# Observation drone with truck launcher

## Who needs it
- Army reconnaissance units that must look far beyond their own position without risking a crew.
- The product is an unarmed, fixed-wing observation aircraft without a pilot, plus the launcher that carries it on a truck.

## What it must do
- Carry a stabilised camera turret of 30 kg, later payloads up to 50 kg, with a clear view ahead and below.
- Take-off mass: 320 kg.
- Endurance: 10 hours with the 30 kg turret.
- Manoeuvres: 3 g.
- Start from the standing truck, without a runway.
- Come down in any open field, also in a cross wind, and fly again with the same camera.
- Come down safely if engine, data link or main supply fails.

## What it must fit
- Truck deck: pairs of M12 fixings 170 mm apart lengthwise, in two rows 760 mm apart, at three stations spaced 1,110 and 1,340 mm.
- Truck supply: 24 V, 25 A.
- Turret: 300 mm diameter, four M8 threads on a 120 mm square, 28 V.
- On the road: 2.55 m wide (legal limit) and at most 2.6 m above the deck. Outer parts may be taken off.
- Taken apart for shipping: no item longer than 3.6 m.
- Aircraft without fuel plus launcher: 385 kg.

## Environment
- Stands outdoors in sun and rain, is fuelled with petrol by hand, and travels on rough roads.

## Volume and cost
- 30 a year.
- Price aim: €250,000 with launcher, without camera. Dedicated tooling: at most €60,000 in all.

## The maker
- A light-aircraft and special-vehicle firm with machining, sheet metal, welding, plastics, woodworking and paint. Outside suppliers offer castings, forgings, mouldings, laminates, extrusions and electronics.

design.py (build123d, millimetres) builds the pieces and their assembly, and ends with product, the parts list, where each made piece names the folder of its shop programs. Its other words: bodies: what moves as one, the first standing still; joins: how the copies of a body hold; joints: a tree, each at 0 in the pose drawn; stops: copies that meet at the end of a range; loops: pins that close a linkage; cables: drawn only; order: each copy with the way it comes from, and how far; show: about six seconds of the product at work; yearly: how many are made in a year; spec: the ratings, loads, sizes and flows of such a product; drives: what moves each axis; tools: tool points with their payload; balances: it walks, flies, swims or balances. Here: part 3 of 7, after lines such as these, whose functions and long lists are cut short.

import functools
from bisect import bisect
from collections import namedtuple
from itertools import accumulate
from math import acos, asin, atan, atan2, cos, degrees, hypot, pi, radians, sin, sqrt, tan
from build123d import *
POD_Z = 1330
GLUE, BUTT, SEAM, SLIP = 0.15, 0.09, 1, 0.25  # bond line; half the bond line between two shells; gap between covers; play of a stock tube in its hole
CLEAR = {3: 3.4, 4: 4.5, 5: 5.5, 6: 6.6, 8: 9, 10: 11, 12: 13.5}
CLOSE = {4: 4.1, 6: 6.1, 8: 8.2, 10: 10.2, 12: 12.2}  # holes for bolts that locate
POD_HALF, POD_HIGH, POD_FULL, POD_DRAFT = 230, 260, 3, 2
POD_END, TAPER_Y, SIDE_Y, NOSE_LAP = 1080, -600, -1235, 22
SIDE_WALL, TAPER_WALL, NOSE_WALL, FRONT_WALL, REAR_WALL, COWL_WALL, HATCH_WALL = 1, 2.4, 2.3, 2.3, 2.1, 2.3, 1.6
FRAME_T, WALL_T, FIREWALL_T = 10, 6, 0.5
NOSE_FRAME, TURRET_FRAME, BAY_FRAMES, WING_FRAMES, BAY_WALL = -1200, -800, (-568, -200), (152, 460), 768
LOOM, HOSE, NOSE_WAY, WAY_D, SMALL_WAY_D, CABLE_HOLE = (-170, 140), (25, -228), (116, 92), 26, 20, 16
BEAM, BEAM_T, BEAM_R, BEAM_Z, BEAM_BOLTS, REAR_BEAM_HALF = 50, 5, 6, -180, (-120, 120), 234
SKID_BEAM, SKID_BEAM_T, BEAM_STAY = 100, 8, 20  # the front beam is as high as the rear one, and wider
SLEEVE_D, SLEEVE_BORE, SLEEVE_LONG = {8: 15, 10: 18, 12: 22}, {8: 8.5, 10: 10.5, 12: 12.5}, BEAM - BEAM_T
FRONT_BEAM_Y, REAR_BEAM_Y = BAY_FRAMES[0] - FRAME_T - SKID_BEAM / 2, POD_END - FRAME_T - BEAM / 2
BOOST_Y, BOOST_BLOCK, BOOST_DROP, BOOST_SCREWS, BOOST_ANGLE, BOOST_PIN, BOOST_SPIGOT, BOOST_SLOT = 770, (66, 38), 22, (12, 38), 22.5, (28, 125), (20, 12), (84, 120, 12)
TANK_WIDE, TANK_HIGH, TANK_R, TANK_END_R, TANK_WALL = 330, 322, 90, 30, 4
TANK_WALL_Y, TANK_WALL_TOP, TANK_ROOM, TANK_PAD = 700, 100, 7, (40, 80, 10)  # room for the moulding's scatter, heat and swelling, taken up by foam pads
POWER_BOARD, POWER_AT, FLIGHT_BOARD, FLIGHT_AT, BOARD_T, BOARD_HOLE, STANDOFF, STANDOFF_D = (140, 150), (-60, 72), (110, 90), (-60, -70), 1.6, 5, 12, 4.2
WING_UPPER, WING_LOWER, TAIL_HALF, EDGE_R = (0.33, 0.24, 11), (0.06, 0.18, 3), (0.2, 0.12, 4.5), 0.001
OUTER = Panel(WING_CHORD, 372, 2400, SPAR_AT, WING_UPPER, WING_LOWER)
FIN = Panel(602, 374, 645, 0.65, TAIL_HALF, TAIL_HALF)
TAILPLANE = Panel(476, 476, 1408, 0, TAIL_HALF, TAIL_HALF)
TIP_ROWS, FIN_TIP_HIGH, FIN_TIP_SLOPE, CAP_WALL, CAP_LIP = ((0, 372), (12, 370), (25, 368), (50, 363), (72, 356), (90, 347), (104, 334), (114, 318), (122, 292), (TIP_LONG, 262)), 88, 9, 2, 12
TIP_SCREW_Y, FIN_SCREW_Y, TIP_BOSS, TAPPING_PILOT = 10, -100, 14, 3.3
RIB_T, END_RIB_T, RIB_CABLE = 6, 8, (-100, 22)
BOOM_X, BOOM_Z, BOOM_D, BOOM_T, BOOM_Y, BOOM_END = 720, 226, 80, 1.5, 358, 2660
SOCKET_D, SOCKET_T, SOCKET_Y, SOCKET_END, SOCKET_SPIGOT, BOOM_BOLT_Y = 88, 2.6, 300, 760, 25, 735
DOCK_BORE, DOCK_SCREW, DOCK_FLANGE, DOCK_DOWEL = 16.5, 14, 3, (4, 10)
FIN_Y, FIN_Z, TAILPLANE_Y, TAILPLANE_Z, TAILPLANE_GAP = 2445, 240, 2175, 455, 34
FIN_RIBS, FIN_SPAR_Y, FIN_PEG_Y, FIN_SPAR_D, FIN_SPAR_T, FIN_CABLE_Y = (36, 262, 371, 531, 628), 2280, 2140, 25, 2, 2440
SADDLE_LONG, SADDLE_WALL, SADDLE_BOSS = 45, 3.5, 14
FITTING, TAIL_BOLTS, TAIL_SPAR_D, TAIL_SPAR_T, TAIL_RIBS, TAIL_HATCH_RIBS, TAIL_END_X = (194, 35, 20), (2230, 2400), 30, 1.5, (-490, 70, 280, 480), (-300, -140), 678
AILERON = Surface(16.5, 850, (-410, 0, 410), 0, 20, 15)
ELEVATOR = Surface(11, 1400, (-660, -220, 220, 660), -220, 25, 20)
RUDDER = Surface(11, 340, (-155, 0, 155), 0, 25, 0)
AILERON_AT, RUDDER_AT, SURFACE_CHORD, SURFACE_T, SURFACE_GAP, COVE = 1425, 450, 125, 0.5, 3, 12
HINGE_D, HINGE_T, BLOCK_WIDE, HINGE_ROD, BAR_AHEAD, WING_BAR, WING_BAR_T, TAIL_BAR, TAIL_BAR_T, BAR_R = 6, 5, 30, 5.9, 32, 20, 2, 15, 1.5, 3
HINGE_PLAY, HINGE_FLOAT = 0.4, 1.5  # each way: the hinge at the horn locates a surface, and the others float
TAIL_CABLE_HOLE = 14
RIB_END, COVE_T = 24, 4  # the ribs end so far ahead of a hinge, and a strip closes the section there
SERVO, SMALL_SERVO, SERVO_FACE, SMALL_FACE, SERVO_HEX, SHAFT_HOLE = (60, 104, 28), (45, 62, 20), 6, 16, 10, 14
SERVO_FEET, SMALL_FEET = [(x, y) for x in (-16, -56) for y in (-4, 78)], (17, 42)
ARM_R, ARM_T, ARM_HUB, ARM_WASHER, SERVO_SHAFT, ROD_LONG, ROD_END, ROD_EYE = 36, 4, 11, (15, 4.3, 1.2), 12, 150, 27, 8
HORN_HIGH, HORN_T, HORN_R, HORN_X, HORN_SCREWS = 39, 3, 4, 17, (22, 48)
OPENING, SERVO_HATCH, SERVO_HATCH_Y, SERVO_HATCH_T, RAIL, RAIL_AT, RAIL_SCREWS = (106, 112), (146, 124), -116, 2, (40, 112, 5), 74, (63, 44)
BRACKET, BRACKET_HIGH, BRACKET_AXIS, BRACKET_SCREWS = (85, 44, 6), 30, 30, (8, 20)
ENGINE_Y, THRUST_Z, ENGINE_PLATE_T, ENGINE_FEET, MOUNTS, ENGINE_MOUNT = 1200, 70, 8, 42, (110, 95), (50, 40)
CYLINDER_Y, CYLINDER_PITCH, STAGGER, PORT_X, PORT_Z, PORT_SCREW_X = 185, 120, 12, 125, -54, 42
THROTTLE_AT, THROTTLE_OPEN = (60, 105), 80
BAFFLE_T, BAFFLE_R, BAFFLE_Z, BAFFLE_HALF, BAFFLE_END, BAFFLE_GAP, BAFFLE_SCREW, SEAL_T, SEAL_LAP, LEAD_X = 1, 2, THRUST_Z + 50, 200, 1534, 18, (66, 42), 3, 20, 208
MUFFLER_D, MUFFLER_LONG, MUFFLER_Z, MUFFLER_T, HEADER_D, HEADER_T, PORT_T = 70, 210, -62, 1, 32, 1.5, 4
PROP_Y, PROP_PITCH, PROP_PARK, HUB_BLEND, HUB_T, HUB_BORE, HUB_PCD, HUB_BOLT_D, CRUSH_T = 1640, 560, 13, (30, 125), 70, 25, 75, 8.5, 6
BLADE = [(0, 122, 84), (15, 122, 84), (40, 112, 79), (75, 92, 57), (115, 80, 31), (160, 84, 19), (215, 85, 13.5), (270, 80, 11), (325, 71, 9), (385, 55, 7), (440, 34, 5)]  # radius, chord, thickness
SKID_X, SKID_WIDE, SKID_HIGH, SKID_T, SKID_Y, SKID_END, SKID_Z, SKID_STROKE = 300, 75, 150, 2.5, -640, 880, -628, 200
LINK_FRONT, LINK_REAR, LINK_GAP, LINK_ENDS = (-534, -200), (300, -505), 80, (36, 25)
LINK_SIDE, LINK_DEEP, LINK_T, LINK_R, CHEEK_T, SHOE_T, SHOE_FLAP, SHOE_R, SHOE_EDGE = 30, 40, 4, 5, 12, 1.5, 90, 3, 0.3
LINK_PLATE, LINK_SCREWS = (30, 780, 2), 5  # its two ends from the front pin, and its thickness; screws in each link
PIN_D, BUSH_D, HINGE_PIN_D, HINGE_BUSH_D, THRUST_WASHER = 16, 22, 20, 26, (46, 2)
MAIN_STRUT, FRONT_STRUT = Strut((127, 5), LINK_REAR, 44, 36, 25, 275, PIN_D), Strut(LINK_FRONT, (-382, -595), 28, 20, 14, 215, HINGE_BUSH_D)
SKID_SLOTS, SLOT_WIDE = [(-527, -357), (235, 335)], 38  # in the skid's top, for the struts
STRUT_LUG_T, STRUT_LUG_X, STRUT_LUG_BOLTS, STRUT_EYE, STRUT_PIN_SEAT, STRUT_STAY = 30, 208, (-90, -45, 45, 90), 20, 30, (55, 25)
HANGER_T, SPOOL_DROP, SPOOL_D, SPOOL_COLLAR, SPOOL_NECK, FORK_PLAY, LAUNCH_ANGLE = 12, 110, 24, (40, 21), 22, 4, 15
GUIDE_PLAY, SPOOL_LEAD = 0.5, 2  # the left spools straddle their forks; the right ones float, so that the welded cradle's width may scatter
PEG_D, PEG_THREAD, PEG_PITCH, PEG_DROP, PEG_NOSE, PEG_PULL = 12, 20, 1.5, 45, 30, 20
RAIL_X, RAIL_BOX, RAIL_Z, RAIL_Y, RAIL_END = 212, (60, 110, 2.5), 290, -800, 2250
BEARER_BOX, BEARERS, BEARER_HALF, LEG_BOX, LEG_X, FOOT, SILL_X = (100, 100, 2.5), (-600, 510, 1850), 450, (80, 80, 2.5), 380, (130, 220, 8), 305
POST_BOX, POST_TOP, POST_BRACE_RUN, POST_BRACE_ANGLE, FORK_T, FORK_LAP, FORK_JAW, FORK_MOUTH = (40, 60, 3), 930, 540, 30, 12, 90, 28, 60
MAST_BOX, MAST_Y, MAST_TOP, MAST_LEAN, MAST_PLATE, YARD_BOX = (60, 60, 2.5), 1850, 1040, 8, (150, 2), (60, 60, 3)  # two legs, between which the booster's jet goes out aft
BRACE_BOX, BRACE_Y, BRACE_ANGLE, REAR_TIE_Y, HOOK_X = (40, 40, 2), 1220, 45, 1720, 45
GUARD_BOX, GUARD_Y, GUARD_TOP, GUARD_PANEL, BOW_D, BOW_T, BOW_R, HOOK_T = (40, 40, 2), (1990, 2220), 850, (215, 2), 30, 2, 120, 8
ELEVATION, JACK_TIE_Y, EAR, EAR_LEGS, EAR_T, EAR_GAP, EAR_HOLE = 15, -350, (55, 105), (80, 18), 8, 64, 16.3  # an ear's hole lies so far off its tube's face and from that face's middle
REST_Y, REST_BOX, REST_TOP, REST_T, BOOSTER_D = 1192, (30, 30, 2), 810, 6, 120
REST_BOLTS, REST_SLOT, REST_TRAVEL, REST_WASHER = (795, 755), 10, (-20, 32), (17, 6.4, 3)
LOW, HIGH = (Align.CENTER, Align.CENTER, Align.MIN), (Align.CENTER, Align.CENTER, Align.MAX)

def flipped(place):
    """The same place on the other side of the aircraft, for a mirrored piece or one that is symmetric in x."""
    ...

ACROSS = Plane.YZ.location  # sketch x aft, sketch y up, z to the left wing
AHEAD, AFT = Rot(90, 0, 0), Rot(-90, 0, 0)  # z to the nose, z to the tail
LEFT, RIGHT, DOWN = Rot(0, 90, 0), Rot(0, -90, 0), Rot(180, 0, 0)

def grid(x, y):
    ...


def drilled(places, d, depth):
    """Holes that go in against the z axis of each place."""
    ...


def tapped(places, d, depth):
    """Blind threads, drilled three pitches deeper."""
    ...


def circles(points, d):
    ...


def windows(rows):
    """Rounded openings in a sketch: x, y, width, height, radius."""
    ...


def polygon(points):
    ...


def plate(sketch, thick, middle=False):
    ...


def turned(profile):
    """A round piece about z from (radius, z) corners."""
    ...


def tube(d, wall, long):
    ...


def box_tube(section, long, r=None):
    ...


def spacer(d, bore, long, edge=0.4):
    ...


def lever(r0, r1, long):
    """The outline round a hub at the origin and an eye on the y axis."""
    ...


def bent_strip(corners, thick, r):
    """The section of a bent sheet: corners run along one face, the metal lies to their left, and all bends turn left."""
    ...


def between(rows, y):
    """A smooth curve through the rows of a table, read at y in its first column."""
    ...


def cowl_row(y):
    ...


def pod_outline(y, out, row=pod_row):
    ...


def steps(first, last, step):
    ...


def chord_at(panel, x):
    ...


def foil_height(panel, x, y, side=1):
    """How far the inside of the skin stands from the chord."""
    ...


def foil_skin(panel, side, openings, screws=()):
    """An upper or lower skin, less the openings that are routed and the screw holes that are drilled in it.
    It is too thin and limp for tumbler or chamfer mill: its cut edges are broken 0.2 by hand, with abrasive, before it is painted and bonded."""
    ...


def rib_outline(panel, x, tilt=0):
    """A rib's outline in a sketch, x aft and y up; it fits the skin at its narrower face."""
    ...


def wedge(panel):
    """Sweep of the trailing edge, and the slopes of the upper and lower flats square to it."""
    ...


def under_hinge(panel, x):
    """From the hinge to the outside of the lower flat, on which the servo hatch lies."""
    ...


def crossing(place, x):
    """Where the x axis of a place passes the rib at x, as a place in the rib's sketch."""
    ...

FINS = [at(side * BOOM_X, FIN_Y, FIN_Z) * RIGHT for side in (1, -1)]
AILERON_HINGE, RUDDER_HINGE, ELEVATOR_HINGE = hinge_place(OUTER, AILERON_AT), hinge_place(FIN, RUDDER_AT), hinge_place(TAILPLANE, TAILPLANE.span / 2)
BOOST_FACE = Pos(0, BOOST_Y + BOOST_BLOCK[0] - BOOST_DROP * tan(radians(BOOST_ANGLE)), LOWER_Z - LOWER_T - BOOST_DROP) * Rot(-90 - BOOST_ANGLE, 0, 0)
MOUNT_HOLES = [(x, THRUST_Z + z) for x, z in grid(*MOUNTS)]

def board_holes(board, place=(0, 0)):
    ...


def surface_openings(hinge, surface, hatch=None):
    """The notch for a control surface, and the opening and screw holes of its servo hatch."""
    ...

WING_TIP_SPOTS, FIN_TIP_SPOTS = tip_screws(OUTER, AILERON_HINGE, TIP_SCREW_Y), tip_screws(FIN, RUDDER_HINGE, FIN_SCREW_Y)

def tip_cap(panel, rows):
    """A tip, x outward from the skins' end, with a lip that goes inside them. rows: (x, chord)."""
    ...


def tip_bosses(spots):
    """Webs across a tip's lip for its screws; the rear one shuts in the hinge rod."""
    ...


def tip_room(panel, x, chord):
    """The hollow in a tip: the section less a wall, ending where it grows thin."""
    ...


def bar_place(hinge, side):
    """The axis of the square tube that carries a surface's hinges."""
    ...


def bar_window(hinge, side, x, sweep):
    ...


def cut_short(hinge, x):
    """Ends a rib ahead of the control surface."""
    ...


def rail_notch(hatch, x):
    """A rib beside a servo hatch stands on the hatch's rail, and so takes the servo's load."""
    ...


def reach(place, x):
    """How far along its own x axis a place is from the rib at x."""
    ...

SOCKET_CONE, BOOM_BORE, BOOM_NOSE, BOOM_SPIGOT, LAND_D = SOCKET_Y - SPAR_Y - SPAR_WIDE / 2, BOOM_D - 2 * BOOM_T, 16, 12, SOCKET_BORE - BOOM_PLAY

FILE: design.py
def make_boom():
    top = lambda y: Pos(0, -BOOM_D / 2, y - BOOM_Y) * AHEAD
    with BuildPart() as part:
        add(tube(BOOM_D, BOOM_T, BOOM_END - BOOM_Y))
        drilled([top(BOOM_BOLT_Y)], CLOSE[8], BOOM_D)
        drilled([top(FIN_SPAR_Y), top(FIN_PEG_Y)], FIN_SPAR_D + SLIP, BOOM_D)
        drilled([Pos(BOOM_D / 2, 0, y - BOOM_Y) * LEFT for y in (FIN_SPAR_Y, FIN_PEG_Y)], CLOSE[6], BOOM_D)
        drilled([top(FIN_CABLE_Y)], SMALL_WAY_D, 10)
        drilled([top(BOOM_Y + BOOM_SPIGOT / 2)], DOCK_DOWEL[0], 3)
    return part.part


def make_fin_saddle():
    """Bonded in the boom, it sleeves the fin's spar or peg from wall to wall, and keeps their cross bolt from crushing the boom"""
    r = BOOM_BORE / 2 - GLUE
    with BuildPart() as part:
        Cylinder(r, SADDLE_LONG)
        Cylinder(r - SADDLE_WALL, SADDLE_LONG, mode=Mode.SUBTRACT)
        Cylinder(FIN_SPAR_D / 2 + SADDLE_WALL, BOOM_D, rotation=(90, 0, 0))
        Cylinder(SADDLE_BOSS / 2, BOOM_D, rotation=(0, 90, 0))
        Cylinder(r, SADDLE_LONG, mode=Mode.INTERSECT)
        drilled([Pos(0, BOOM_D / 2, 0) * AFT], FIN_SPAR_D + 2 * GLUE, BOOM_D)
        drilled([Pos(BOOM_D / 2, 0, 0) * LEFT], CLEAR[6], BOOM_D)
    return part.part


def make_boom_plug():
    r = BOOM_BORE / 2 - GLUE
    return turned([(r - CAP_WALL, -15), (r - 1, -15), (r, -14), (r, 0), (BOOM_D / 2, 0), (BOOM_D / 2, 4), (BOOM_D / 2 - 9, 13), (0, 13), (0, 13 - CAP_WALL), (BOOM_D / 2 - 10, 13 - CAP_WALL), (r - CAP_WALL, 4)])


FIN_FOOT = BOOM_Z - BOOM_D / 2 - FIN_Z  # the boom's underside, in the fin's frame


def fin_openings(inner):
    """The edge that sits on the boom, the rudder's notch and the holes for the tailplane."""
    lead = -FIN.pivot * FIN.root
    stations = [lead + FIN.root * f for f in (0.012, 0.03, 0.06, 0.1, 0.16, 0.24, 0.32, 0.45, 0.6, 0.8, 1.02)]
    edge = [(BOOM_Z - FIN_Z + sqrt((BOOM_D / 2 + 0.6) ** 2 - foil_height(FIN, 20, y) ** 2), y) for y in stations]
    with BuildSketch() as sketch:
        with BuildLine():
            Spline(*edge)
            Polyline(edge[-1], (-20, stations[-1]), (-20, lead - 20), (edge[0][0] + 0.3, lead - 20), edge[0])
        make_face()
        add(surface_openings(RUDDER_HINGE, RUDDER, under_hinge(FIN, RUDDER_AT) if inner else None))
        with Locations(*[(TAILPLANE_Z - FIN_Z, y - FIN_Y) for y in TAIL_BOLTS + (FIN_CABLE_Y,) * inner]):
            Circle(8.5)
    return sketch.sketch


@functools.cache
def make_fin_inner_skin_right():
    return foil_skin(FIN, -1, fin_openings(True), FIN_TIP_SPOTS)


@functools.cache
def make_fin_outer_skin_right():
    return foil_skin(FIN, 1, fin_openings(False))


def make_fin_inner_skin_left():
    return mirror(make_fin_inner_skin_right(), Plane.XY)


def make_fin_outer_skin_left():
    return mirror(make_fin_outer_skin_right(), Plane.XY)


def make_fin_tip():
    """Its top falls toward the trailing edge."""
    top = Plane((FIN_TIP_HIGH, -FIN.pivot * FIN.tip + 30, 0), z_dir=(cos(radians(FIN_TIP_SLOPE)), sin(radians(FIN_TIP_SLOPE)), 0))
    rows = [(x, chord_at(FIN, FIN.span + x)) for x in (0, FIN_TIP_HIGH + 10)]
    with BuildPart() as part:
        add(tip_cap(FIN, rows))
        split(bisect_by=top, keep=Keep.BOTTOM)
        room = Solid.make_loft([tip_room(FIN, -CAP_LIP - 1, FIN.tip), tip_room(FIN, rows[1][0], rows[1][1])], ruled=True)
        add(room.split(top.offset(-CAP_WALL), Keep.BOTTOM).cut(*tip_bosses(FIN_TIP_SPOTS)), mode=Mode.SUBTRACT)
        drilled([Pos(-FIN.span - GLUE, 0, 0) * FINS[0].inverse() * place for spot in FIN_TIP_SPOTS for place in (FINS[0] * spot, flipped(FINS[1] * spot))], TAPPING_PILOT, 14)
    return part.part


def fin_cable(x):
    return crossing(bar_place(RUDDER_HINGE, TAIL_BAR), x).position.X - 38


def fin_rib(k):
    x = FIN_RIBS[k]
    with BuildSketch() as sketch:
        add(rib_outline(FIN, x))
        circles([(y - FIN_Y, 0) for y in ((FIN_SPAR_Y, FIN_PEG_Y) if k == 0 else (FIN_SPAR_Y,))], FIN_SPAR_D + 2 * GLUE)
        bar_window(RUDDER_HINGE, TAIL_BAR, x, wedge(FIN)[0])
        if k < 2:
            circles([(fin_cable(x) if k else FIN_CABLE_Y - FIN_Y, 0)], CABLE_HOLE)
        else:
            cut_short(RUDDER_HINGE, x)
        if k == 2:
            circles([(fin_cable(x) - 7, 1)], TAIL_CABLE_HOLE)
        if abs(x - RUDDER_AT) < RAIL_AT + RAIL[0] / 2:
            rail_notch(RUDDER_HINGE * under_hinge(FIN, RUDDER_AT), x)
    return plate(sketch.sketch, RIB_T, middle=True)


def make_fin_rib_a():
    return fin_rib(0)


def make_fin_rib_b():
    return fin_rib(1)


def make_fin_rib_c():
    return fin_rib(2)


def make_fin_rib_d():
    return fin_rib(3)


def make_fin_rib_e():
    return fin_rib(4)


FIN_BAR_ENDS = [round(reach(bar_place(RUDDER_HINGE, TAIL_BAR), x)) for x in (FIN_RIBS[0] - 4, FIN_RIBS[-1] + 3)]
RUDDER_ROD_ENDS = [round(reach(RUDDER_HINGE, x), 1) for x in (FIN_RIBS[1] + RIB_T / 2 + 0.5, FIN.span - CAP_LIP - 0.4)]


def fin_tube(top):
    """Passes through the boom and its saddle, where it is bonded and bolted across."""
    with BuildPart() as part:
        add(tube(FIN_SPAR_D, FIN_SPAR_T, top - FIN_FOOT))
        drilled([Pos(FIN_SPAR_D / 2, 0, BOOM_D / 2) * LEFT], CLOSE[6], FIN_SPAR_D)
    return part.part


def make_fin_spar():
    return fin_tube(FIN_RIBS[-1] + RIB_T / 2)


def make_fin_peg():
    return fin_tube(FIN_RIBS[0] + 10)


def make_rudder_spar():
    return box_tube((TAIL_BAR, TAIL_BAR, TAIL_BAR_T), FIN_BAR_ENDS[1] - FIN_BAR_ENDS[0], BAR_R)


def make_rudder_rod():
    return tube(HINGE_ROD, 0, RUDDER_ROD_ENDS[1] - RUDDER_ROD_ENDS[0])


FITTING_Y = sum(TAIL_BOLTS) / 2


def make_fin_fitting():
    """Bonded on the fin's spar; the tailplane's bolts pass through it."""
    long, wide, high = FITTING
    with BuildPart() as part:
        Box(high, long, wide)
        drilled([Pos(high / 2, FIN_SPAR_Y - FITTING_Y, 0) * LEFT], FIN_SPAR_D + SLIP, high)
        drilled([Pos(0, y - FITTING_Y, wide / 2) for y in TAIL_BOLTS], CLOSE[8], wide)
    return part.part


TAIL_SPACER = BOOM_X - FITTING[1] / 2 - TAIL_END_X - END_RIB_T / 2


def make_tail_spacer():
    return spacer(16, CLOSE[8], TAIL_SPACER)


def tailplane_openings(side):
    """Both ends follow the fins' sides."""
    inset, cove = TAILPLANE.span / 2 - BOOM_X + TAILPLANE_GAP, TAILPLANE.root - SURFACE_CHORD - COVE
    with BuildSketch() as sketch:
        Polygon((-20, -20), (inset, -20), (inset, FIN_SPAR_Y - TAILPLANE_Y), (1, cove), (TAILPLANE.span / 2, cove), (TAILPLANE.span / 2, 500), (-20, 500), align=None)
        mirror(about=Plane.YZ.offset(TAILPLANE.span / 2))
        if side < 0:
            add(surface_openings(ELEVATOR_HINGE, ELEVATOR, under_hinge(TAILPLANE, 0)))
    return sketch.sketch


def make_tailplane_upper_skin():
    return foil_skin(TAILPLANE, 1, tailplane_openings(1))


def make_tailplane_lower_skin():
    return foil_skin(TAILPLANE, -1, tailplane_openings(-1))

def tail_rib_sketch(hole=SMALL_WAY_D):
    with BuildSketch() as sketch:
        add(rib_outline(TAILPLANE, 0))
        circles([(FIN_SPAR_Y - TAILPLANE_Y, 0)], TAIL_SPAR_D + 2 * GLUE)
        circles([(FIN_CABLE_Y - TAILPLANE_Y, 0), (165, 0)], hole)
        bar_window(ELEVATOR_HINGE, TAIL_BAR, 0, 0)
        cut_short(ELEVATOR_HINGE, 0)
    return sketch.sketch


def make_tailplane_rib():
    return plate(tail_rib_sketch(), RIB_T, middle=True)


def make_tailplane_hatch_rib():
    with BuildSketch() as sketch:
        add(tail_rib_sketch(TAIL_CABLE_HOLE))
        rail_notch(ELEVATOR_HINGE * under_hinge(TAILPLANE, 0), 0)
    return plate(sketch.sketch, RIB_T, middle=True)


def make_tailplane_end_rib():
    with BuildSketch() as sketch:
        add(tail_rib_sketch())
        circles([(y - TAILPLANE_Y, 0) for y in TAIL_BOLTS], 8)
    return plate(sketch.sketch, END_RIB_T, middle=True)


TAIL_SPAR_LONG, ELEVATOR_ROD_LONG = 2 * TAIL_END_X + END_RIB_T, ELEVATOR.long + 20.5


def make_tailplane_spar():
    return tube(TAIL_SPAR_D, TAIL_SPAR_T, TAIL_SPAR_LONG)


def make_elevator_spar():
    return box_tube((TAIL_BAR, TAIL_BAR, TAIL_BAR_T), TAIL_SPAR_LONG, BAR_R)


def make_elevator_rod():
    return tube(HINGE_ROD, 0, ELEVATOR_ROD_LONG)


# ---------------------------------------------------------------- control surfaces and their linkages

SLOT_BACK, HINGE_SLOT = 2, HINGE_T + 2 * HINGE_FLOAT + 1  # the slot in a surface's nose: how far it runs into the flats, and its width


def surface_slope(surface):
    """Half the wedge angle at which the two flats just meet."""
    return degrees(atan((surface.nose - SURFACE_T - 0.1) / SURFACE_CHORD))


def under_surface(surface):
    """From the hinge to the outside of the surface's lower flat."""
    return Rot(surface_slope(surface), 0, 0) * Pos(0, 0, -surface.nose)


def surface_edges(surface, r, long):
    """Nose and flats at the radius r, x aft."""
    upper, lower = ([(Rot(0, 0, -side * surface_slope(surface)) * Pos(x, side * r)).position for x in (0, long)] for side in (1, -1))
    return [Edge.make_line(upper[1], upper[0]), Edge.make_three_point_arc(upper[0], (-r, 0), lower[0]), Edge.make_line(lower[0], lower[1])]


def surface_skin(surface):
    """One aluminium sheet, rolled round the nose and seam-welded along the trailing edge; bead and ends are dressed by hand before paint."""
    outer, inner = (surface_edges(surface, r, SURFACE_CHORD) for r in (surface.nose, surface.nose - SURFACE_T))
    section = Face(Wire([*outer, Edge.make_line(outer[-1] @ 1, inner[-1] @ 1), *inner[::-1], Edge.make_line(inner[0] @ 0, outer[0] @ 0)]))
    far, slope = 2 * surface.nose, radians(surface_slope(surface))
    root = SLOT_BACK / cos(slope)
    slot = polygon([(root, 0), (root + far * tan(slope), far), (-far, far), (-far, -far), (root + far * tan(slope), -far)])
    with BuildPart() as part:
        extrude(section.moved(ACROSS), surface.long / 2, both=True)
        for x in surface.hinges:
            extrude(slot.moved(Pos(x, 0, 0) * ACROSS), HINGE_SLOT / 2, both=True, mode=Mode.SUBTRACT)
        drilled([under_surface(surface) * Pos(surface.horn, y, 0) * DOWN for y in HORN_SCREWS], CLEAR[4], SURFACE_T)
    return part.part


def make_aileron():
    return surface_skin(AILERON)


def make_elevator():
    return surface_skin(ELEVATOR)


def make_rudder():
    return surface_skin(RUDDER)


def hinge_block(surface, play, screws=()):
    """A hard point inside a surface, slotted for a hinge bracket; the one at the horn has pilot holes for its screws."""
    edges = surface_edges(surface, surface.nose - SURFACE_T - GLUE, SURFACE_CHORD - 14)
    with BuildPart() as part:
        with BuildSketch(Plane.YZ):
            add(Face(Wire([*edges, Edge.make_line(edges[2] @ 1, edges[0] @ 0)])))
            circles([(0, 0)], HINGE_D)
        extrude(amount=BLOCK_WIDE / 2, both=True)
        with Locations((0, 9, 0)):
            Box(HINGE_T + 2 * play, 40, 50, align=(Align.CENTER, Align.MAX, Align.CENTER), mode=Mode.SUBTRACT)
        for y in screws:
            drilled([under_surface(surface) * Pos(0, y, 0) * DOWN], TAPPING_PILOT, 2 * surface.nose)
    return part.part


def make_aileron_block():
    return hinge_block(AILERON, HINGE_FLOAT)


def make_aileron_horn_block():
    return hinge_block(AILERON, HINGE_PLAY, HORN_SCREWS)


def make_tail_block():
    return hinge_block(ELEVATOR, HINGE_FLOAT)


def make_tail_horn_block():
    return hinge_block(ELEVATOR, HINGE_PLAY, HORN_SCREWS)


def hinge_bracket(bar):
    """Its jaws are bonded over the square spar."""
    jaw, back = bar / 2 + 3.6, -BAR_AHEAD + 5
    with BuildSketch() as sketch:
        Polygon((0, 5), (-16, 5), (back, jaw), (-BAR_AHEAD - bar, jaw), (-BAR_AHEAD - bar, -jaw), (back, -jaw), (-16, -5), (0, -5), align=None)
        Circle(7)
        with Locations((GLUE - BAR_AHEAD, 0)):
            Rectangle(2 * bar, bar + 2 * GLUE, align=(Align.MAX, Align.CENTER), mode=Mode.SUBTRACT)
        circles([(0, 0)], HINGE_D)
    return plate(sketch.sketch, HINGE_T, middle=True)


def make_aileron_hinge():
    return hinge_bracket(WING_BAR)


def make_tail_hinge():
    return hinge_bracket(TAIL_BAR)


def cove_section(panel, x):
    """Between the two skins ahead of a surface's nose, x aft from the hinge."""
    slope, front = radians(sum(wedge(panel)[1:]) / 2), 0.5 - RIB_END
    half = lambda y: (SURFACE_CHORD - y) * tan(slope) + (EDGE_R * chord_at(panel, x) - GLUE) / cos(slope)
    return polygon([(y, side * half(y)) for y, side in ((front, -1), (front + COVE_T, -1), (front + COVE_T, 1), (front, 1))])


def cove_long(surface):
    return surface.hinges[1] - surface.hinges[0] - HINGE_T - 2 * GLUE


def cove(panel, x, surface):
    """Joins the skins from one hinge bracket to the next, so that the section is a closed box."""
    with BuildPart() as part:
        extrude(cove_section(panel, x), cove_long(surface) / 2, both=True)
    return part.part


def make_aileron_cove():
    return cove(OUTER, AILERON_AT, AILERON)


def make_elevator_cove():
    return cove(TAILPLANE, 0, ELEVATOR)


def make_rudder_cove():
    return cove(FIN, RUDDER_AT, RUDDER)


HORN_BASE = (-12, 12, 58)  # its free edge, and its front and rear ends


def horn_blade():
    """Seen from the left, x aft and y up from the surface."""
    _, front, rear = HORN_BASE
    knee = -HORN_T - HORN_R - 1
    with BuildSketch() as sketch:
        Polygon((front, 0), (front, knee), (-5, 5 - HORN_HIGH), (3, -6.3 - HORN_HIGH), (rear, knee - 10), (rear, 0), align=None)
        with Locations((0, -HORN_HIGH)):
            Circle(7)
        circles([(0, -HORN_HIGH)], CLOSE[4])
    return sketch.sketch


def make_horn():
    edge, front, rear = HORN_BASE
    section = bent_strip([(HORN_X, -HORN_HIGH - 10), (HORN_X, 0), (edge, 0)], HORN_T, HORN_R)
    with BuildPart() as part:
        extrude(section.moved(AHEAD), rear + 10, both=True)
        extrude(horn_blade().moved(ACROSS), HORN_X + 1, both=True, mode=Mode.INTERSECT)
        drilled([Pos(0, y, 0) for y in HORN_SCREWS], CLEAR[4], HORN_T)
    return part.part


LINK_X = HORN_X - ARM_T / 2  # the plane of the servo's arm
SERVO_PLACE = Pos(LINK_X, -ROD_LONG, SERVO[2] / 2)  # over the hatch


def make_servo_hatch():
    with BuildSketch() as sketch:
        RectangleRounded(*SERVO_HATCH, 8)
        circles(grid(*RAIL_SCREWS) + [(LINK_X + x, y - ROD_LONG - SERVO_HATCH_Y) for x, y in SERVO_FEET], CLEAR[4])
        windows([(LINK_X, -ROD_LONG - SERVO_HATCH_Y, ARM_T + 3, 46, 3)])
    return plate(sketch.sketch, SERVO_HATCH_T)


def make_hatch_rail():
    with BuildSketch() as sketch:
        RectangleRounded(*RAIL[:2], 3)
        circles([(RAIL_SCREWS[0] - RAIL_AT, side * RAIL_SCREWS[1]) for side in (-1, 1)], 4)
    return plate(sketch.sketch, RAIL[2])


def make_servo_arm():
    """Drawn tight on the servo's hexagon by its screw; the flanks bear 120 MPa at the rated torque and 380 at stall"""
    with BuildSketch() as sketch:
        add(lever(8, 6, ARM_R))
        Circle(ARM_HUB)
        RegularPolygon(SERVO_HEX / 2, 6, major_radius=False, mode=Mode.SUBTRACT)
        circles([(0, ARM_R)], CLOSE[4])
    return plate(sketch.sketch, ARM_T, middle=True)


PUSHROD_LONG = ROD_LONG - 2 * ROD_END + 20


def make_pushrod():
    """Threaded M4 at both ends."""
    return tube(4, 0, PUSHROD_LONG)


# ---------------------------------------------------------------- engine mount, exhausts and propeller

STANDOFF_TAP, STANDOFF_LONG = 24, ENGINE_Y - ENGINE_PLATE_T - ENGINE_MOUNT[1] - POD_END - FIREWALL_T


def make_engine_standoff():
    """Tapped M10 from both ends"""
    with BuildPart() as part:
        add(spacer(36, 8.5, STANDOFF_LONG, 0.75))
        drilled([Pos(0, 0, STANDOFF_LONG), DOWN], 10, STANDOFF_TAP)
    return part.part


def make_engine_plate():
    with BuildSketch() as sketch:
        RectangleRounded(2 * MOUNTS[0] + 50, 2 * MOUNTS[1] + 50, 25)
        windows([(-100, 0, 44, 100, 20), (100, 0, 44, 100, 20), (0, -92, 120, 30, 14), (-20, 92, 90, 30, 14)])
        circles([(0, 0)], 70)
        circles(grid(*MOUNTS), CLEAR[10])
        circles(grid(ENGINE_FEET, ENGINE_FEET), CLEAR[8])
        circles(grid(*BAFFLE_SCREW), 4)
        circles([(THROTTLE_AT[0] + x, THROTTLE_AT[1]) for x in BRACKET_SCREWS], CLEAR[5])
    return plate(sketch.sketch, ENGINE_PLATE_T)


PORTS = (-CYLINDER_PITCH / 2, CYLINDER_PITCH / 2)
HEADER_LONG, TAILPIPE_LONG = -MUFFLER_Z - MUFFLER_D / 2 + 10, 145
CYLINDERS = [(side, CYLINDER_Y + y + side * STAGGER) for side in (1, -1) for y in PORTS]
BAFFLE_BENDS = (ENGINE_Y + BAFFLE_T + BAFFLE_R, BAFFLE_END - BAFFLE_R)  # y of the deck's two ends
WALL_TOP, FLANGE_FOOT = BAFFLE_Z - BAFFLE_R, BAFFLE_Z + BAFFLE_T + BAFFLE_R


def cowl_section(y, inset, z, above):
    """What lies inset inside the cowl's wall at y, above or below the height z; x across and y up."""
    return pod_outline(y, -COWL_WALL - inset, cowl_row).moved(AFT * Pos(0, -y, 0)).split(Plane.XZ.offset(-z), Keep.BOTTOM if above else Keep.TOP)


def baffle_wall():
    with BuildSketch() as sketch:
        add(cowl_section(ENGINE_Y, BAFFLE_GAP, WALL_TOP, False))
        circles([(0, THRUST_Z)], 142)
        circles([(x, THRUST_Z + z) for x, z in grid(*BAFFLE_SCREW)], CLEAR[4])
        circles([hole for hole in MOUNT_HOLES if hole[1] < THRUST_Z], 28)
    return sketch.sketch


def baffle_flange():
    with BuildSketch() as sketch:
        add(cowl_section(BAFFLE_END, BAFFLE_GAP, FLANGE_FOOT, True))
        Rectangle(2 * BAFFLE_HALF, 2 * POD_HIGH, mode=Mode.INTERSECT)
    return sketch.sketch


def baffle_openings():
    """In the deck, seen from above: round generator and crankcase, and over each cylinder."""
    with BuildSketch() as sketch:
        with Locations((0, ENGINE_Y - 10)):
            Rectangle(2 * sqrt(71 ** 2 - (WALL_TOP - THRUST_Z) ** 2), 100, align=(Align.CENTER, Align.MIN))
        with Locations((0, ENGINE_Y + 66)):
            RectangleRounded(128, 257, 4, align=(Align.CENTER, Align.MIN))
        with Locations(*[(side * 137, ENGINE_Y + y) for side, y in CYLINDERS]):
            RectangleRounded(98, 70, 10)
    return sketch.sketch


def make_baffle():
    """A wall, a deck that lies on the fins, and a flange: all the air from the cowl's lip gathers above the deck and goes down through the fins"""
    middle, top = ENGINE_Y + CYLINDER_Y, BAFFLE_Z + BAFFLE_T
    with BuildPart() as part:
        extrude(bent_strip([(middle, top), (ENGINE_Y, top), (ENGINE_Y, WALL_TOP - 1)], BAFFLE_T, BAFFLE_R).moved(ACROSS), BAFFLE_HALF, both=True)
        extrude(bent_strip([(middle, BAFFLE_Z), (BAFFLE_END + BAFFLE_T, BAFFLE_Z), (BAFFLE_END + BAFFLE_T, FLANGE_FOOT + 0.5)], BAFFLE_T, BAFFLE_R).moved(ACROSS), BAFFLE_HALF, both=True)
        extrude(baffle_openings().moved(Pos(0, 0, WALL_TOP - 1)), 10, mode=Mode.SUBTRACT)
        for sketch, y in ((baffle_wall(), ENGINE_Y), (baffle_flange(), BAFFLE_END)):
            extrude(sketch.moved(Pos(0, y, 0) * AHEAD), BAFFLE_T, dir=(0, 1, 0))
    return part.part


def baffle_seal(y, z, above):
    """Bonded on the baffle's rim, it closes the gap that the engine needs to shake in"""
    with BuildSketch() as sketch:
        add(cowl_section(y, 0, z, above))
        add(cowl_section(y, BAFFLE_GAP + SEAL_LAP, z, above), mode=Mode.SUBTRACT)
    return plate(sketch.sketch, SEAL_T)


REAR_SEAL_Y = BAFFLE_END + BAFFLE_T + SEAL_T


def make_front_seal():
    return baffle_seal(ENGINE_Y, BAFFLE_Z + BAFFLE_T, False)


def make_rear_seal():
    return baffle_seal(REAR_SEAL_Y, BAFFLE_Z + BAFFLE_T, True)


def make_deck_seal():
    """Along a side of the baffle's deck; the plugs' leads pass through it"""
    level, inner = BAFFLE_Z + BAFFLE_T + SEAL_T, BAFFLE_HALF - 12
    edge = [(cowl_section(y, 0, level, True).bounding_box().max.X, y) for y in steps(ENGINE_Y, BAFFLE_BENDS[1], 55)]
    with BuildSketch() as sketch:
        with BuildLine():
            Spline(*edge)
            Polyline(edge[-1], (inner, edge[-1][1]), (inner, edge[0][1]), edge[0])
        make_face()
        circles([(LEAD_X, ENGINE_Y + y) for _, y in CYLINDERS], 6)
    return plate(sketch.sketch, SEAL_T, middle=True)


def make_exhaust_flange():
    with BuildSketch() as sketch:
        RectangleRounded(2 * PORT_SCREW_X + 18, CYLINDER_PITCH + 50, 12)
        circles([(0, y) for y in PORTS], HEADER_D + SLIP)
        circles(grid(PORT_SCREW_X, PORTS[1]), CLEAR[6])
        windows([(0, 0, 70, 60, 15)])
    return plate(sketch.sketch, PORT_T)


def make_exhaust_header():
    return tube(HEADER_D, HEADER_T, HEADER_LONG)


def make_muffler():
    with BuildPart() as part:
        add(tube(MUFFLER_D, MUFFLER_T, MUFFLER_LONG))
        drilled([Pos(0, -MUFFLER_D / 2, MUFFLER_LONG / 2 + y) * AHEAD for y in PORTS] + [Pos(0, MUFFLER_D / 2, MUFFLER_LONG / 2) * AFT], HEADER_D + SLIP, 12)
    return part.part


def make_muffler_end():
    return tube(MUFFLER_D, 0, MUFFLER_T)


def make_tailpipe():
    """Points down, and ends outside the cowl."""
    return tube(HEADER_D, MUFFLER_T, TAILPIPE_LONG)


HUB_BOLTS = [(HUB_PCD / 2 * cos(k * pi / 3), HUB_PCD / 2 * sin(k * pi / 3)) for k in range(6)]


def blade_section(x):
    """Cambered toward the nose (-z) and set to the pitch at its radius; toward the middle it fills out into the hub."""
    side, radius, (chord, thick) = 1 if x >= 0 else -1, abs(x), between(BLADE, abs(x))
    t = min(max((radius - HUB_BLEND[0]) / (HUB_BLEND[1] - HUB_BLEND[0]), 0), 1)
    blade = t * t * (3 - 2 * t)
    setting, full = blade * degrees(atan2(PROP_PITCH, 2 * pi * radius)), 4 - 2 * blade
    points = []
    for k in range(32):
        c, s = side * cos(2 * pi * k / 32), sin(2 * pi * k / 32)
        r = (abs(c) ** full + abs(s) ** full) ** (-1 / full)
        p = (Rot(-setting, 0, 0) * Pos(radius, chord / 2 * r * c, thick * r * s * (0.5 + blade * (0.17 * c - 0.15 * s)))).position
        points.append(Vector(side * p.X, side * p.Y, p.Z))
    return Wire([Edge.make_spline(half, parameters=list(range(17))) for half in (points[:17], points[16:] + points[:1])])


def propeller_body():
    with BuildPart() as part:
        add(Solid.make_loft([blade_section(x) for x in steps(-BLADE[-1][0], BLADE[-1][0], 22)]))
        Box(3 * BLADE[-1][0], 2 * BLADE[0][1], HUB_T, mode=Mode.INTERSECT)
    return part.part


def make_propeller():
    """Two blades, 880 x 560, z aft."""
    with BuildPart() as part:
        add(propeller_body())
        drilled([Pos(0, 0, HUB_T / 2)], HUB_BORE, HUB_T)
        drilled([Pos(x, y, HUB_T / 2) for x, y in HUB_BOLTS], HUB_BOLT_D, HUB_T)
    return part.part


def make_crush_plate():
    with BuildSketch() as sketch:
        Circle(HUB_PCD / 2 + 15)
        circles([(0, 0)], HUB_BORE)
        circles(HUB_BOLTS, HUB_BOLT_D)
    return plate(sketch.sketch, CRUSH_T)


# ---------------------------------------------------------------- skids

# Each skid hangs on one pin, between two links that trail side by side, and the main strut stands on that pin. The skid is free to pitch about it,
# held level by a light front strut: toe first, that strut gives until the sole lies flat; heel first, it pulls with 0.6 of the ground's force.
# Sliding sideways with 10 kN, a skid loads each link with 81 kN (180 MPa, and 330 beside the hinge's bush) and their plate with 45 MPa of shear.
# The main struts take 2 x 25 kN x 158 x 85% = 6.7 kJ and the front ones 0.9 kJ; 320 kg at 6 m/s, sinking 200, bring 6.4 kJ.

def distance(a, b):
    return hypot(b[0] - a[0], b[1] - a[1])


def heading(a, b):
    return degrees(atan2(b[1] - a[1], b[0] - a[0]))


LINK_LONG, LINK_ANGLE = distance(LINK_FRONT, LINK_REAR), heading(LINK_FRONT, LINK_REAR)
BUSH_BORE, HINGE_BORE, BUSH_LONG, HINGE_BUSH_LONG = PIN_D + 0.05, HINGE_PIN_D + 0.05, SKID_WIDE + 2 * (THRUST_WASHER[1] + GLUE), LINK_SIDE + 0.8
LINK_SCREW_STATIONS = [LINK_PLATE[0] + 25 + k * (LINK_PLATE[1] - LINK_PLATE[0] - 50) / (LINK_SCREWS - 1) for k in range(LINK_SCREWS)]
SKID_TURN = round(degrees(asin((LINK_REAR[1] + SKID_STROKE - LINK_FRONT[1]) / LINK_LONG)) - LINK_ANGLE, 1)
SKID_SHIFT = [LINK_LONG * (f(radians(LINK_ANGLE + SKID_TURN)) - f(radians(LINK_ANGLE))) for f in (cos, sin)]
STRUTS = (MAIN_STRUT, FRONT_STRUT)


def stroke(strut):
    """With the skid level and right up."""
    return round(distance(strut.top, strut.foot) - distance(strut.top, [foot + shift for foot, shift in zip(strut.foot, SKID_SHIFT)]), 2)


def skid_slots():
    with BuildSketch() as sketch:
        for first, last in SKID_SLOTS:
            with Locations((0, first - SKID_Y)):
                RectangleRounded(SLOT_WIDE, last - first, 10, align=(Align.CENTER, Align.MIN))
    return sketch.sketch


def make_skid():
    """A box along y, with both ends raked at 45 degrees."""
    long = SKID_END - SKID_Y
    with BuildPart() as part:
        add(box_tube((SKID_WIDE, SKID_HIGH, SKID_T), long).moved(Pos(0, 0, SKID_HIGH / 2) * AFT))
        side = polygon([(0, SKID_HIGH), (SKID_HIGH, 0), (long - SKID_HIGH, 0), (long, SKID_HIGH)])
        extrude(side.moved(ACROSS), SKID_WIDE, both=True, mode=Mode.INTERSECT)
        extrude(skid_slots().moved(Pos(0, 0, SKID_HIGH)), -2 * SKID_T, mode=Mode.SUBTRACT)
        drilled([Pos(SKID_WIDE / 2, strut.foot[0] - SKID_Y, strut.foot[1] - SKID_Z) * LEFT for strut in STRUTS], BUSH_D, SKID_WIDE)
    return part.part


SHOE_FLAT = SKID_END - SKID_Y - 2 * SKID_HIGH + 6


def make_skid_shoe():
    """A wear strip under the skid, turned up at both ends. The crew lifts by the skids, so its long edges are broken."""
    half, rise = SHOE_FLAT / 2, SHOE_FLAP * sqrt(0.5)
    with BuildPart() as part:
        extrude(bent_strip([(-half - rise, rise), (-half, 0), (half, 0), (half + rise, rise)], SHOE_T, SHOE_R).moved(ACROSS), SKID_WIDE / 2, both=True)
        sides = part.faces().sort_by(Axis.X)
        chamfer(sides[0].edges() + sides[-1].edges(), SHOE_EDGE)
    return part.part


def make_skid_link():
    with BuildPart() as part:
        add(box_tube((LINK_SIDE, LINK_DEEP, LINK_T), LINK_LONG + sum(LINK_ENDS), LINK_R).moved(Pos(0, 0, -LINK_ENDS[0])))
        for z, d in ((0, HINGE_BUSH_D), (LINK_LONG, PIN_D)):
            drilled([Pos(LINK_SIDE / 2, 0, z) * LEFT], d, LINK_SIDE)
        drilled([Pos(0, -LINK_DEEP / 2, z) * AHEAD for z in LINK_SCREW_STATIONS], 5, LINK_T)
    return part.part


LINK_SCREW_HOLES = [(side * (LINK_GAP + LINK_SIDE) / 2, y) for side in (-1, 1) for y in LINK_SCREW_STATIONS]


def make_link_plate():
    """Bonded and screwed on both links from the hinge nearly to the skid, it makes them one girder against side loads; y from the hinge."""
    first, last, thick = LINK_PLATE
    with BuildSketch() as sketch:
        with Locations((0, first)):
            RectangleRounded(LINK_GAP + 2 * LINK_SIDE - 2 * LINK_T, last - first, 5, align=(Align.CENTER, Align.MIN))
        circles(LINK_SCREW_HOLES, CLEAR[5])
    return plate(sketch.sketch, thick)


def make_link_bush():
    return spacer(BUSH_D - 0.05, BUSH_BORE, BUSH_LONG)


def make_hinge_bush():
    return spacer(HINGE_BUSH_D - 0.05, HINGE_BORE, HINGE_BUSH_LONG)


def make_strut_bush():
    """In the front strut's top eye, between the links."""
    return spacer(HINGE_BUSH_D - 0.05, HINGE_BORE, BUSH_LONG)


def make_thrust_washer():
    """Bonded on a skid's side round its main bush, it doubles the wall there and takes the side load to the link."""
    return ring(THRUST_WASHER[0], BUSH_D + SLIP, THRUST_WASHER[1])


EYE_SPACER, SPACER_TUBE = (SKID_WIDE - STRUT_EYE) / 2 - SKID_T - 0.4, (28, 2.8)


def make_eye_spacer():
    """Keeps a strut's eye in the middle of the skid."""
    return tube(*SPACER_TUBE, EYE_SPACER)


HINGE_AT, BEAM_RIM = (LINK_FRONT[0] - FRONT_BEAM_Y, LINK_FRONT[1] - BEAM_Z), BEAM / 2 + HANGER_T
EAR_FRONT, EAR_FOOT = -SKID_BEAM / 2 - 20, HINGE_AT[1] - 28
HINGE_EAR = [(HINGE_AT[0] + 32, EAR_FOOT), (HINGE_AT[0] + 32, HINGE_AT[1] + 26), (SKID_BEAM / 2 + 20, BEAM_RIM), (EAR_FRONT, BEAM_RIM), (EAR_FRONT, EAR_FOOT)]


def beam_plate(corners, wide, r, holes, thick):
    """Slid and bonded on a beam's end; x aft from the beam's middle."""
    with BuildSketch() as sketch:
        Polygon(*corners, align=None)
        fillet(sketch.vertices(), 10)
        windows([(0, 0, wide + 2 * GLUE, BEAM + 2 * GLUE, r)])
        for point, d in holes:
            circles([point], d)
    return plate(sketch.sketch, thick, middle=True)


def make_link_cheek():
    return beam_plate(HINGE_EAR, SKID_BEAM, SKID_BEAM_T + 1, [(HINGE_AT, HINGE_PIN_D)], CHEEK_T)


def make_front_hanger():
    """Carries the inner end of the links' hinge pin, and a spool."""
    corners = [*HINGE_EAR, (-22, -SPOOL_DROP - 22), (22, -SPOOL_DROP - 22), (SKID_BEAM / 2, EAR_FOOT)]
    return beam_plate(corners, SKID_BEAM, SKID_BEAM_T + 1, [(HINGE_AT, HINGE_PIN_D), ((0, -SPOOL_DROP), 10)], HANGER_T)


def make_rear_hanger():
    """Carries a spool; the cradle's lock peg stands in its lowest hole, with room for the weldment's scatter."""
    foot = -SPOOL_DROP - PEG_DROP - 24
    corners = [(BEAM_RIM, BEAM_RIM), (-BEAM_RIM, BEAM_RIM), (-BEAM_RIM, -BEAM_RIM), (-24, foot), (24, foot), (BEAM_RIM, -BEAM_RIM)]
    return beam_plate(corners, BEAM, BEAM_R, [((0, -SPOOL_DROP), 10), ((0, -SPOOL_DROP - PEG_DROP), PEG_D + FORK_PLAY)], HANGER_T)


SPOOL_LONG = SPOOL_COLLAR[1] + SPOOL_NECK
GUIDE_GROOVE = (SPOOL_COLLAR[1] + FORK_PLAY - GUIDE_PLAY, SPOOL_COLLAR[1] + FORK_PLAY + FORK_T + GUIDE_PLAY)


def spool(neck, beyond=()):
    """A collar against the hanger, the neck from where it begins, and the corners beyond it."""
    rim, bore, edge = SPOOL_COLLAR[0] / 2, SLEEVE_BORE[10] / 2, 0.5
    outside = [(rim - edge, 0), (rim, edge), (rim, neck - SPOOL_LEAD), (rim - SPOOL_LEAD, neck), (SPOOL_D / 2, neck), *beyond]
    last = outside[-1][0]
    return turned([(bore + edge, 0), *outside, (last, SPOOL_LONG - edge), (last - edge, SPOOL_LONG), (bore + edge, SPOOL_LONG), (bore, SPOOL_LONG - edge), (bore, edge)])


def make_launch_spool():
    """Its neck lies in a right-hand fork, with room to both sides."""
    return spool(SPOOL_COLLAR[1])


def make_guide_spool():
    """Its two collars straddle a left-hand fork, and keep the aircraft from moving sideways."""
    rim, (start, end) = SPOOL_COLLAR[0] / 2, GUIDE_GROOVE
    return spool(start, [(SPOOL_D / 2, end), (rim - SPOOL_LEAD, end), (rim, end + SPOOL_LEAD)])


STRUT_LUG_END, STAY_X = SKID_X - STRUT_EYE / 2 - STRUT_LUG_X, POD_HALF - SIDE_WALL - BUTT - STRUT_STAY[0] / 2
STAY_LONG = WING_FRAMES[1] - FRAME_T - WING_FRAMES[0]


def make_strut_stay():
    """Bolted between the wing frames behind a strut lug and bonded to the pod's side, it takes the strut's forward push and its moment"""
    with BuildPart() as part:
        Box(*STRUT_STAY, STAY_LONG, align=LOW)
        tapped([Pos(STRUT_LUG_X - STAY_X, 0, z) * way for z, way in ((0, DOWN), (STAY_LONG, Rot()))], 12, 34)
    return part.part


def strut_lug_outline():
    foot, heel = STRUT_LUG_BOLTS[-1] + 13, TANK_WIDE / 2 + TANK_ROOM - STRUT_LUG_X
    half = [(30, heel), (foot, -14), (foot, 11), (25, 11), (25, STRUT_LUG_END)]
    with BuildSketch() as sketch:
        Polygon(*half, *[(-x, y) for x, y in half[::-1]], align=None)
        fillet(sketch.vertices().filter_by(lambda v: v.Y < STRUT_LUG_END - 1), 7)
    return sketch.sketch


def make_strut_lug():
    """Bolted to the front wing frame; it reaches through the pod's side, and the strut's pin is sunk in it; y outward."""
    with BuildPart() as part:
        extrude(strut_lug_outline(), STRUT_LUG_T / 2, both=True)
        drilled([Pos(x, 0, STRUT_LUG_T / 2) for x in STRUT_LUG_BOLTS], CLEAR[10], STRUT_LUG_T)
        drilled([Pos(0, 0, STRUT_LUG_T / 2)], CLEAR[12], STRUT_LUG_T)
        end = Pos(0, STRUT_LUG_END, 0) * AFT
        drilled([end], PIN_D, STRUT_PIN_SEAT)
        with Locations(end * Pos(0, 0, -STRUT_PIN_SEAT) * DOWN):
            Cone(PIN_D / 2, 0, PIN_D / 2 / tan(radians(59)), align=LOW, mode=Mode.SUBTRACT)  # the drill's point
        tapped([end], 12, STRUT_PIN_SEAT + 22)
    return part.part


# ---------------------------------------------------------------- cradle

RAIL_TOP, BEARER_Z = RAIL_Z + RAIL_BOX[1], RAIL_Z - BEARER_BOX[1] / 2
TIE_BOX, TIE_LONG, TIE_Z = BEARER_BOX, 2 * RAIL_X - RAIL_BOX[0], RAIL_TOP - BEARER_BOX[1] / 2
LEG_LONG, SPOOL_Z = RAIL_Z - BEARER_BOX[1] - FOOT[2], POD_Z + BEAM_Z - SPOOL_DROP
BRACE_RUN, SILL_LONG = MAST_Y - MAST_BOX[1] / 2 - BRACE_Y, BEARERS[-1] - BEARERS[0] + BEARER_BOX[0]
PIVOT = (BEARERS[-1] + BEARER_BOX[0] / 2 + EAR[0], BEARER_Z + EAR[1])
JACK_ENDS = [(BEARERS[1] - BEARER_BOX[0] / 2 - EAR[0], BEARER_Z - EAR[1]), (JACK_TIE_Y + TIE_BOX[0] / 2 + EAR[0], TIE_Z + EAR[1])]
MAST_SLOPE = tan(radians(MAST_LEAN))
BRACE_X = round(RAIL_X - BRACE_RUN * tan(radians(BRACE_ANGLE)) * MAST_SLOPE)
GUARD_RAIL_LONG, YARD_HALF = GUARD_Y[1] - GUARD_Y[0] + GUARD_BOX[1], RAIL_X + 30
BOW_Z, BOW_END = GUARD_TOP + GUARD_BOX[1], MAST_Y + YARD_BOX[0] / 2
BOW_RISE, BOW_RUN = MAST_TOP + YARD_BOX[1] / 2 - BOW_Z - BOW_R, GUARD_Y[1] - BOW_R - BOW_END
REST_FACE = REST_Y - REST_BOX[1] / 2
REST_VEE = round(POD_Z + BOOST_FACE.position.Z - (REST_FACE - REST_T - BOOST_FACE.position.Y) * tan(radians(BOOST_ANGLE)) - BOOSTER_D / 2 * hypot(1, 1 / cos(radians(BOOST_ANGLE))))


def make_cradle_rail():
    with BuildPart() as part:
        add(box_tube(RAIL_BOX, RAIL_END - RAIL_Y))
        drilled([Pos(RAIL_BOX[0] / 2, 0, PIVOT[0] - RAIL_Y) * LEFT], EAR_HOLE, RAIL_BOX[0])
    return part.part


def make_cradle_sill():
    """Ties the three bearers together."""
    return box_tube(GUARD_BOX, SILL_LONG)


def make_cradle_ear():
    """In pairs, for the rails' pivots and the jack's two ends. It wraps three sides of its tube and is welded to all three, so that the jack's 10 kN and their moment
    go into the walls edgewise; x out of the tube's face"""
    (out, up), (long, deep), r, half = EAR, EAR_LEGS, 24, BEARER_BOX[1] / 2
    rim = half + deep
    with BuildSketch() as sketch:
        Polygon((-long, 8 - rim), (-20, -rim), (4, -rim), (24, -half), (out + r, up - 25), (out + r, up), (out - r, up), (10, rim), (-20, rim), (-long, rim - 8), align=None)
        with Locations(EAR):
            Circle(r)
        Rectangle(BEARER_BOX[0], BEARER_BOX[1] + SLIP, align=(Align.MAX, Align.CENTER), mode=Mode.SUBTRACT)
        circles([EAR], EAR_HOLE)
    return plate(sketch.sketch, EAR_T, middle=True)


def make_cradle_bearer():
    return box_tube(BEARER_BOX, 2 * BEARER_HALF)


def make_cradle_leg():
    return box_tube(LEG_BOX, LEG_LONG)


def make_cradle_foot():
    with BuildSketch() as sketch:
        RectangleRounded(*FOOT[:2], 12)
        circles([(0, 25 - FOOT[1] / 2), (0, FOOT[1] / 2 - 25)], CLEAR[12])
        circles([(0, 0)], 12)
    return plate(sketch.sketch, FOOT[2])


def make_cradle_tie():
    return box_tube(TIE_BOX, TIE_LONG)


def make_cradle_post():
    return box_tube(POST_BOX, POST_TOP - RAIL_TOP)

def make_cradle_fork():
    """A spool lies at the origin, in a slot that rises forward; the upper jaw holds the aircraft down, and its weight holds it back until the booster fires; x aft."""
    low, high, foot = SPOOL_D / 2, SPOOL_D / 2 + FORK_PLAY, POST_TOP - FORK_LAP - SPOOL_Z
    slot = Rot(0, 0, -LAUNCH_ANGLE)
    jaws = [tuple((slot * Pos(*p)).position)[:2] for p in ((low + FORK_JAW, -low), (low + FORK_JAW, high + 12), (low + 12, high + FORK_JAW), (-FORK_MOUTH + 10, high + FORK_JAW), (-FORK_MOUTH, high + 8), (-FORK_MOUTH + 20, high),
                                                           (low, high), (low, -low), (-FORK_MOUTH + 12, -low), (-FORK_MOUTH, -low - 5), (-FORK_MOUTH, -low - FORK_JAW))]
    with BuildSketch() as sketch:
        Polygon((-20, foot), (20, foot), (20, foot + FORK_LAP), *jaws, (-20, foot + FORK_LAP), align=None)
        circles([(0, -PEG_DROP)], PEG_THREAD)
    return plate(sketch.sketch, FORK_T, middle=True)


def make_rest_post():
    with BuildPart() as part:
        add(box_tube(REST_BOX, REST_TOP - RAIL_TOP))
        drilled([Pos(0, REST_BOX[1] / 2, z - RAIL_TOP) * AFT for z in REST_BOLTS], CLEAR[6], REST_BOX[1])
    return part.part


def make_booster_rest():
    """The booster's body lies in its vee; clamped to the post through a wide slot, it is raised and leant into line with the booster pin; y up from the vee's root"""
    half, stem = BOOSTER_D * 0.6, REST_BOX[0] / 2
    top, low = REST_BOLTS[0] - REST_TRAVEL[0] - REST_VEE, REST_BOLTS[1] - REST_TRAVEL[1] - REST_VEE
    with BuildSketch() as sketch:
        Polygon((-stem, low - stem), (stem, low - stem), (stem, -25), (half + 12, half - 25), (half + 12, half), (half, half), (0, 0), (-half, half), (-half - 12, half), (-half - 12, half - 25), (-stem, -25), align=None)
        with Locations((0, (top + low) / 2)):
            SlotCenterToCenter(top - low, REST_SLOT, rotation=90, mode=Mode.SUBTRACT)
    return plate(sketch.sketch, REST_T)


MAST_LONG = (MAST_TOP - RAIL_TOP) / cos(radians(MAST_LEAN))


def make_cradle_mast():
    """One of two legs, mitred to stand on a rail and carry the yard."""
    with BuildPart() as part:
        add(box_tube(MAST_BOX, MAST_LONG + 20).moved(Pos(0, 0, -10)))
        split(bisect_by=Plane((0, 0, 0), z_dir=(MAST_SLOPE, 0, 1)), keep=Keep.TOP)
        split(bisect_by=Plane((0, 0, MAST_LONG), z_dir=(MAST_SLOPE, 0, 1)), keep=Keep.BOTTOM)
    return part.part


def make_mast_plate():
    """Ties the legs' heads together, above the booster's jet; y up from the yard's underside."""
    deep, top = MAST_PLATE[0], RAIL_X - (MAST_TOP - RAIL_TOP) * MAST_SLOPE
    with BuildSketch() as sketch:
        Trapezoid(2 * round(top + deep * MAST_SLOPE), deep + YARD_BOX[1] / 2, 90 - MAST_LEAN, align=(Align.CENTER, Align.MIN))
    return plate(sketch.sketch.moved(Pos(0, -deep)), MAST_PLATE[1])


def make_cradle_yard():
    return box_tube(YARD_BOX, 2 * YARD_HALF)


def brace_long(run, angle):
    return run / cos(radians(angle))


def brace(section, run, angle):
    """Mitred to sit on a level face and lean on an upright one."""
    long, side = brace_long(run, angle), section[0]
    with BuildPart() as part:
        add(box_tube(section, long + 2 * side).moved(Pos(0, 0, -side)))
        split(bisect_by=Plane((0, 0, 0), z_dir=(0, -cos(radians(angle)), sin(radians(angle)))), keep=Keep.TOP)
        split(bisect_by=Plane((0, 0, long), z_dir=(0, sin(radians(angle)), cos(radians(angle)))), keep=Keep.BOTTOM)
    return part.part


def make_cradle_brace():
    return brace(BRACE_BOX, BRACE_RUN, BRACE_ANGLE)


def make_post_brace():
    return brace(GUARD_BOX, POST_BRACE_RUN, POST_BRACE_ANGLE)


def make_cradle_hook():
    """At the top of the mast, behind the propeller: the rest for the ground crew's engine starter; x aft from the mast's middle."""
    with BuildSketch() as sketch:
        Polygon((-25, 0), (25, 0), (40, 130), (150, 160), (170, 225), (330, 250), (380, 235), (370, 275), (150, 285), (40, 250), (-40, 170), align=None)
        fillet(sketch.vertices().filter_by(lambda v: v.Y > 1), 10)
        circles([(60, 195)], 50)
    return plate(sketch.sketch, HOOK_T, middle=True)


def make_guard_post():
    return box_tube(GUARD_BOX, GUARD_TOP - RAIL_TOP)


def make_guard_rail():
    return box_tube(GUARD_BOX, GUARD_RAIL_LONG)


def make_guard_panel():
    """Closes the lower half between two guard posts."""
    with BuildSketch() as sketch:
        RectangleRounded(GUARD_Y[1] - GUARD_Y[0] + 20, GUARD_PANEL[0], 4, align=(Align.CENTER, Align.MIN))
    return plate(sketch.sketch, GUARD_PANEL[1], middle=True)


def make_guard_bow():
    with BuildPart() as part:
        with BuildLine(Plane.YZ):
            FilletPolyline((0, 0), (0, BOW_RISE + BOW_R), (-BOW_R - BOW_RUN, BOW_RISE + BOW_R), radius=BOW_R)
        with BuildSketch():
            Circle(BOW_D / 2)
            Circle(BOW_D / 2 - BOW_T, mode=Mode.SUBTRACT)
        sweep()
    return part.part


# ---------------------------------------------------------------- boards

def board(size):
    with BuildSketch() as sketch:
        RectangleRounded(*size, 3)
        circles(board_holes(size), 3.2)
    return plate(sketch.sketch, BOARD_T)


def make_power_board():
    return board(POWER_BOARD)


def make_flight_board():
    return board(FLIGHT_BOARD)


# ---------------------------------------------------------------- standard parts

CAP_HEAD, BUTTON_HEAD = {3: 5.5, 4: 7, 5: 8.5, 6: 10, 8: 13, 10: 16, 12: 18}, {3: (5.7, 1.65), 4: (7.6, 2.2), 5: (9.5, 2.75)}
LOCK_NUT = {4: (7, 3.2, 5), 6: (10, 5.2, 7.2), 8: (13, 6.8, 9.2), 10: (16, 8.4, 11.4), 12: (18, 10.8, 14.4), 16: (24, 14.8, 19.6)}
SHOULDER = {5: (9, 4, 4, 11), 10: (16, 7, 8, 13), 12: (18, 9, 10, 16), 16: (24, 11, 12, 18), 20: (30, 14, 16, 24)}  # head, its height, thread, its length


def keyed(profile, top, flats, depth):
    with BuildPart() as part:
        add(turned(profile))
        with BuildSketch(Plane.XY.offset(top)):
            RegularPolygon(flats / 2, 6, major_radius=False)
        extrude(amount=-depth, mode=Mode.SUBTRACT)
    return part.part


def shank(d, long):
    edge = min(0.12 * d, 0.6)
    return [(0, -long), (d / 2 - edge, -long), (d / 2, edge - long)]


def studding(d, long):
    return turned([*shank(d, long), (d / 2, 0), (0, 0)])
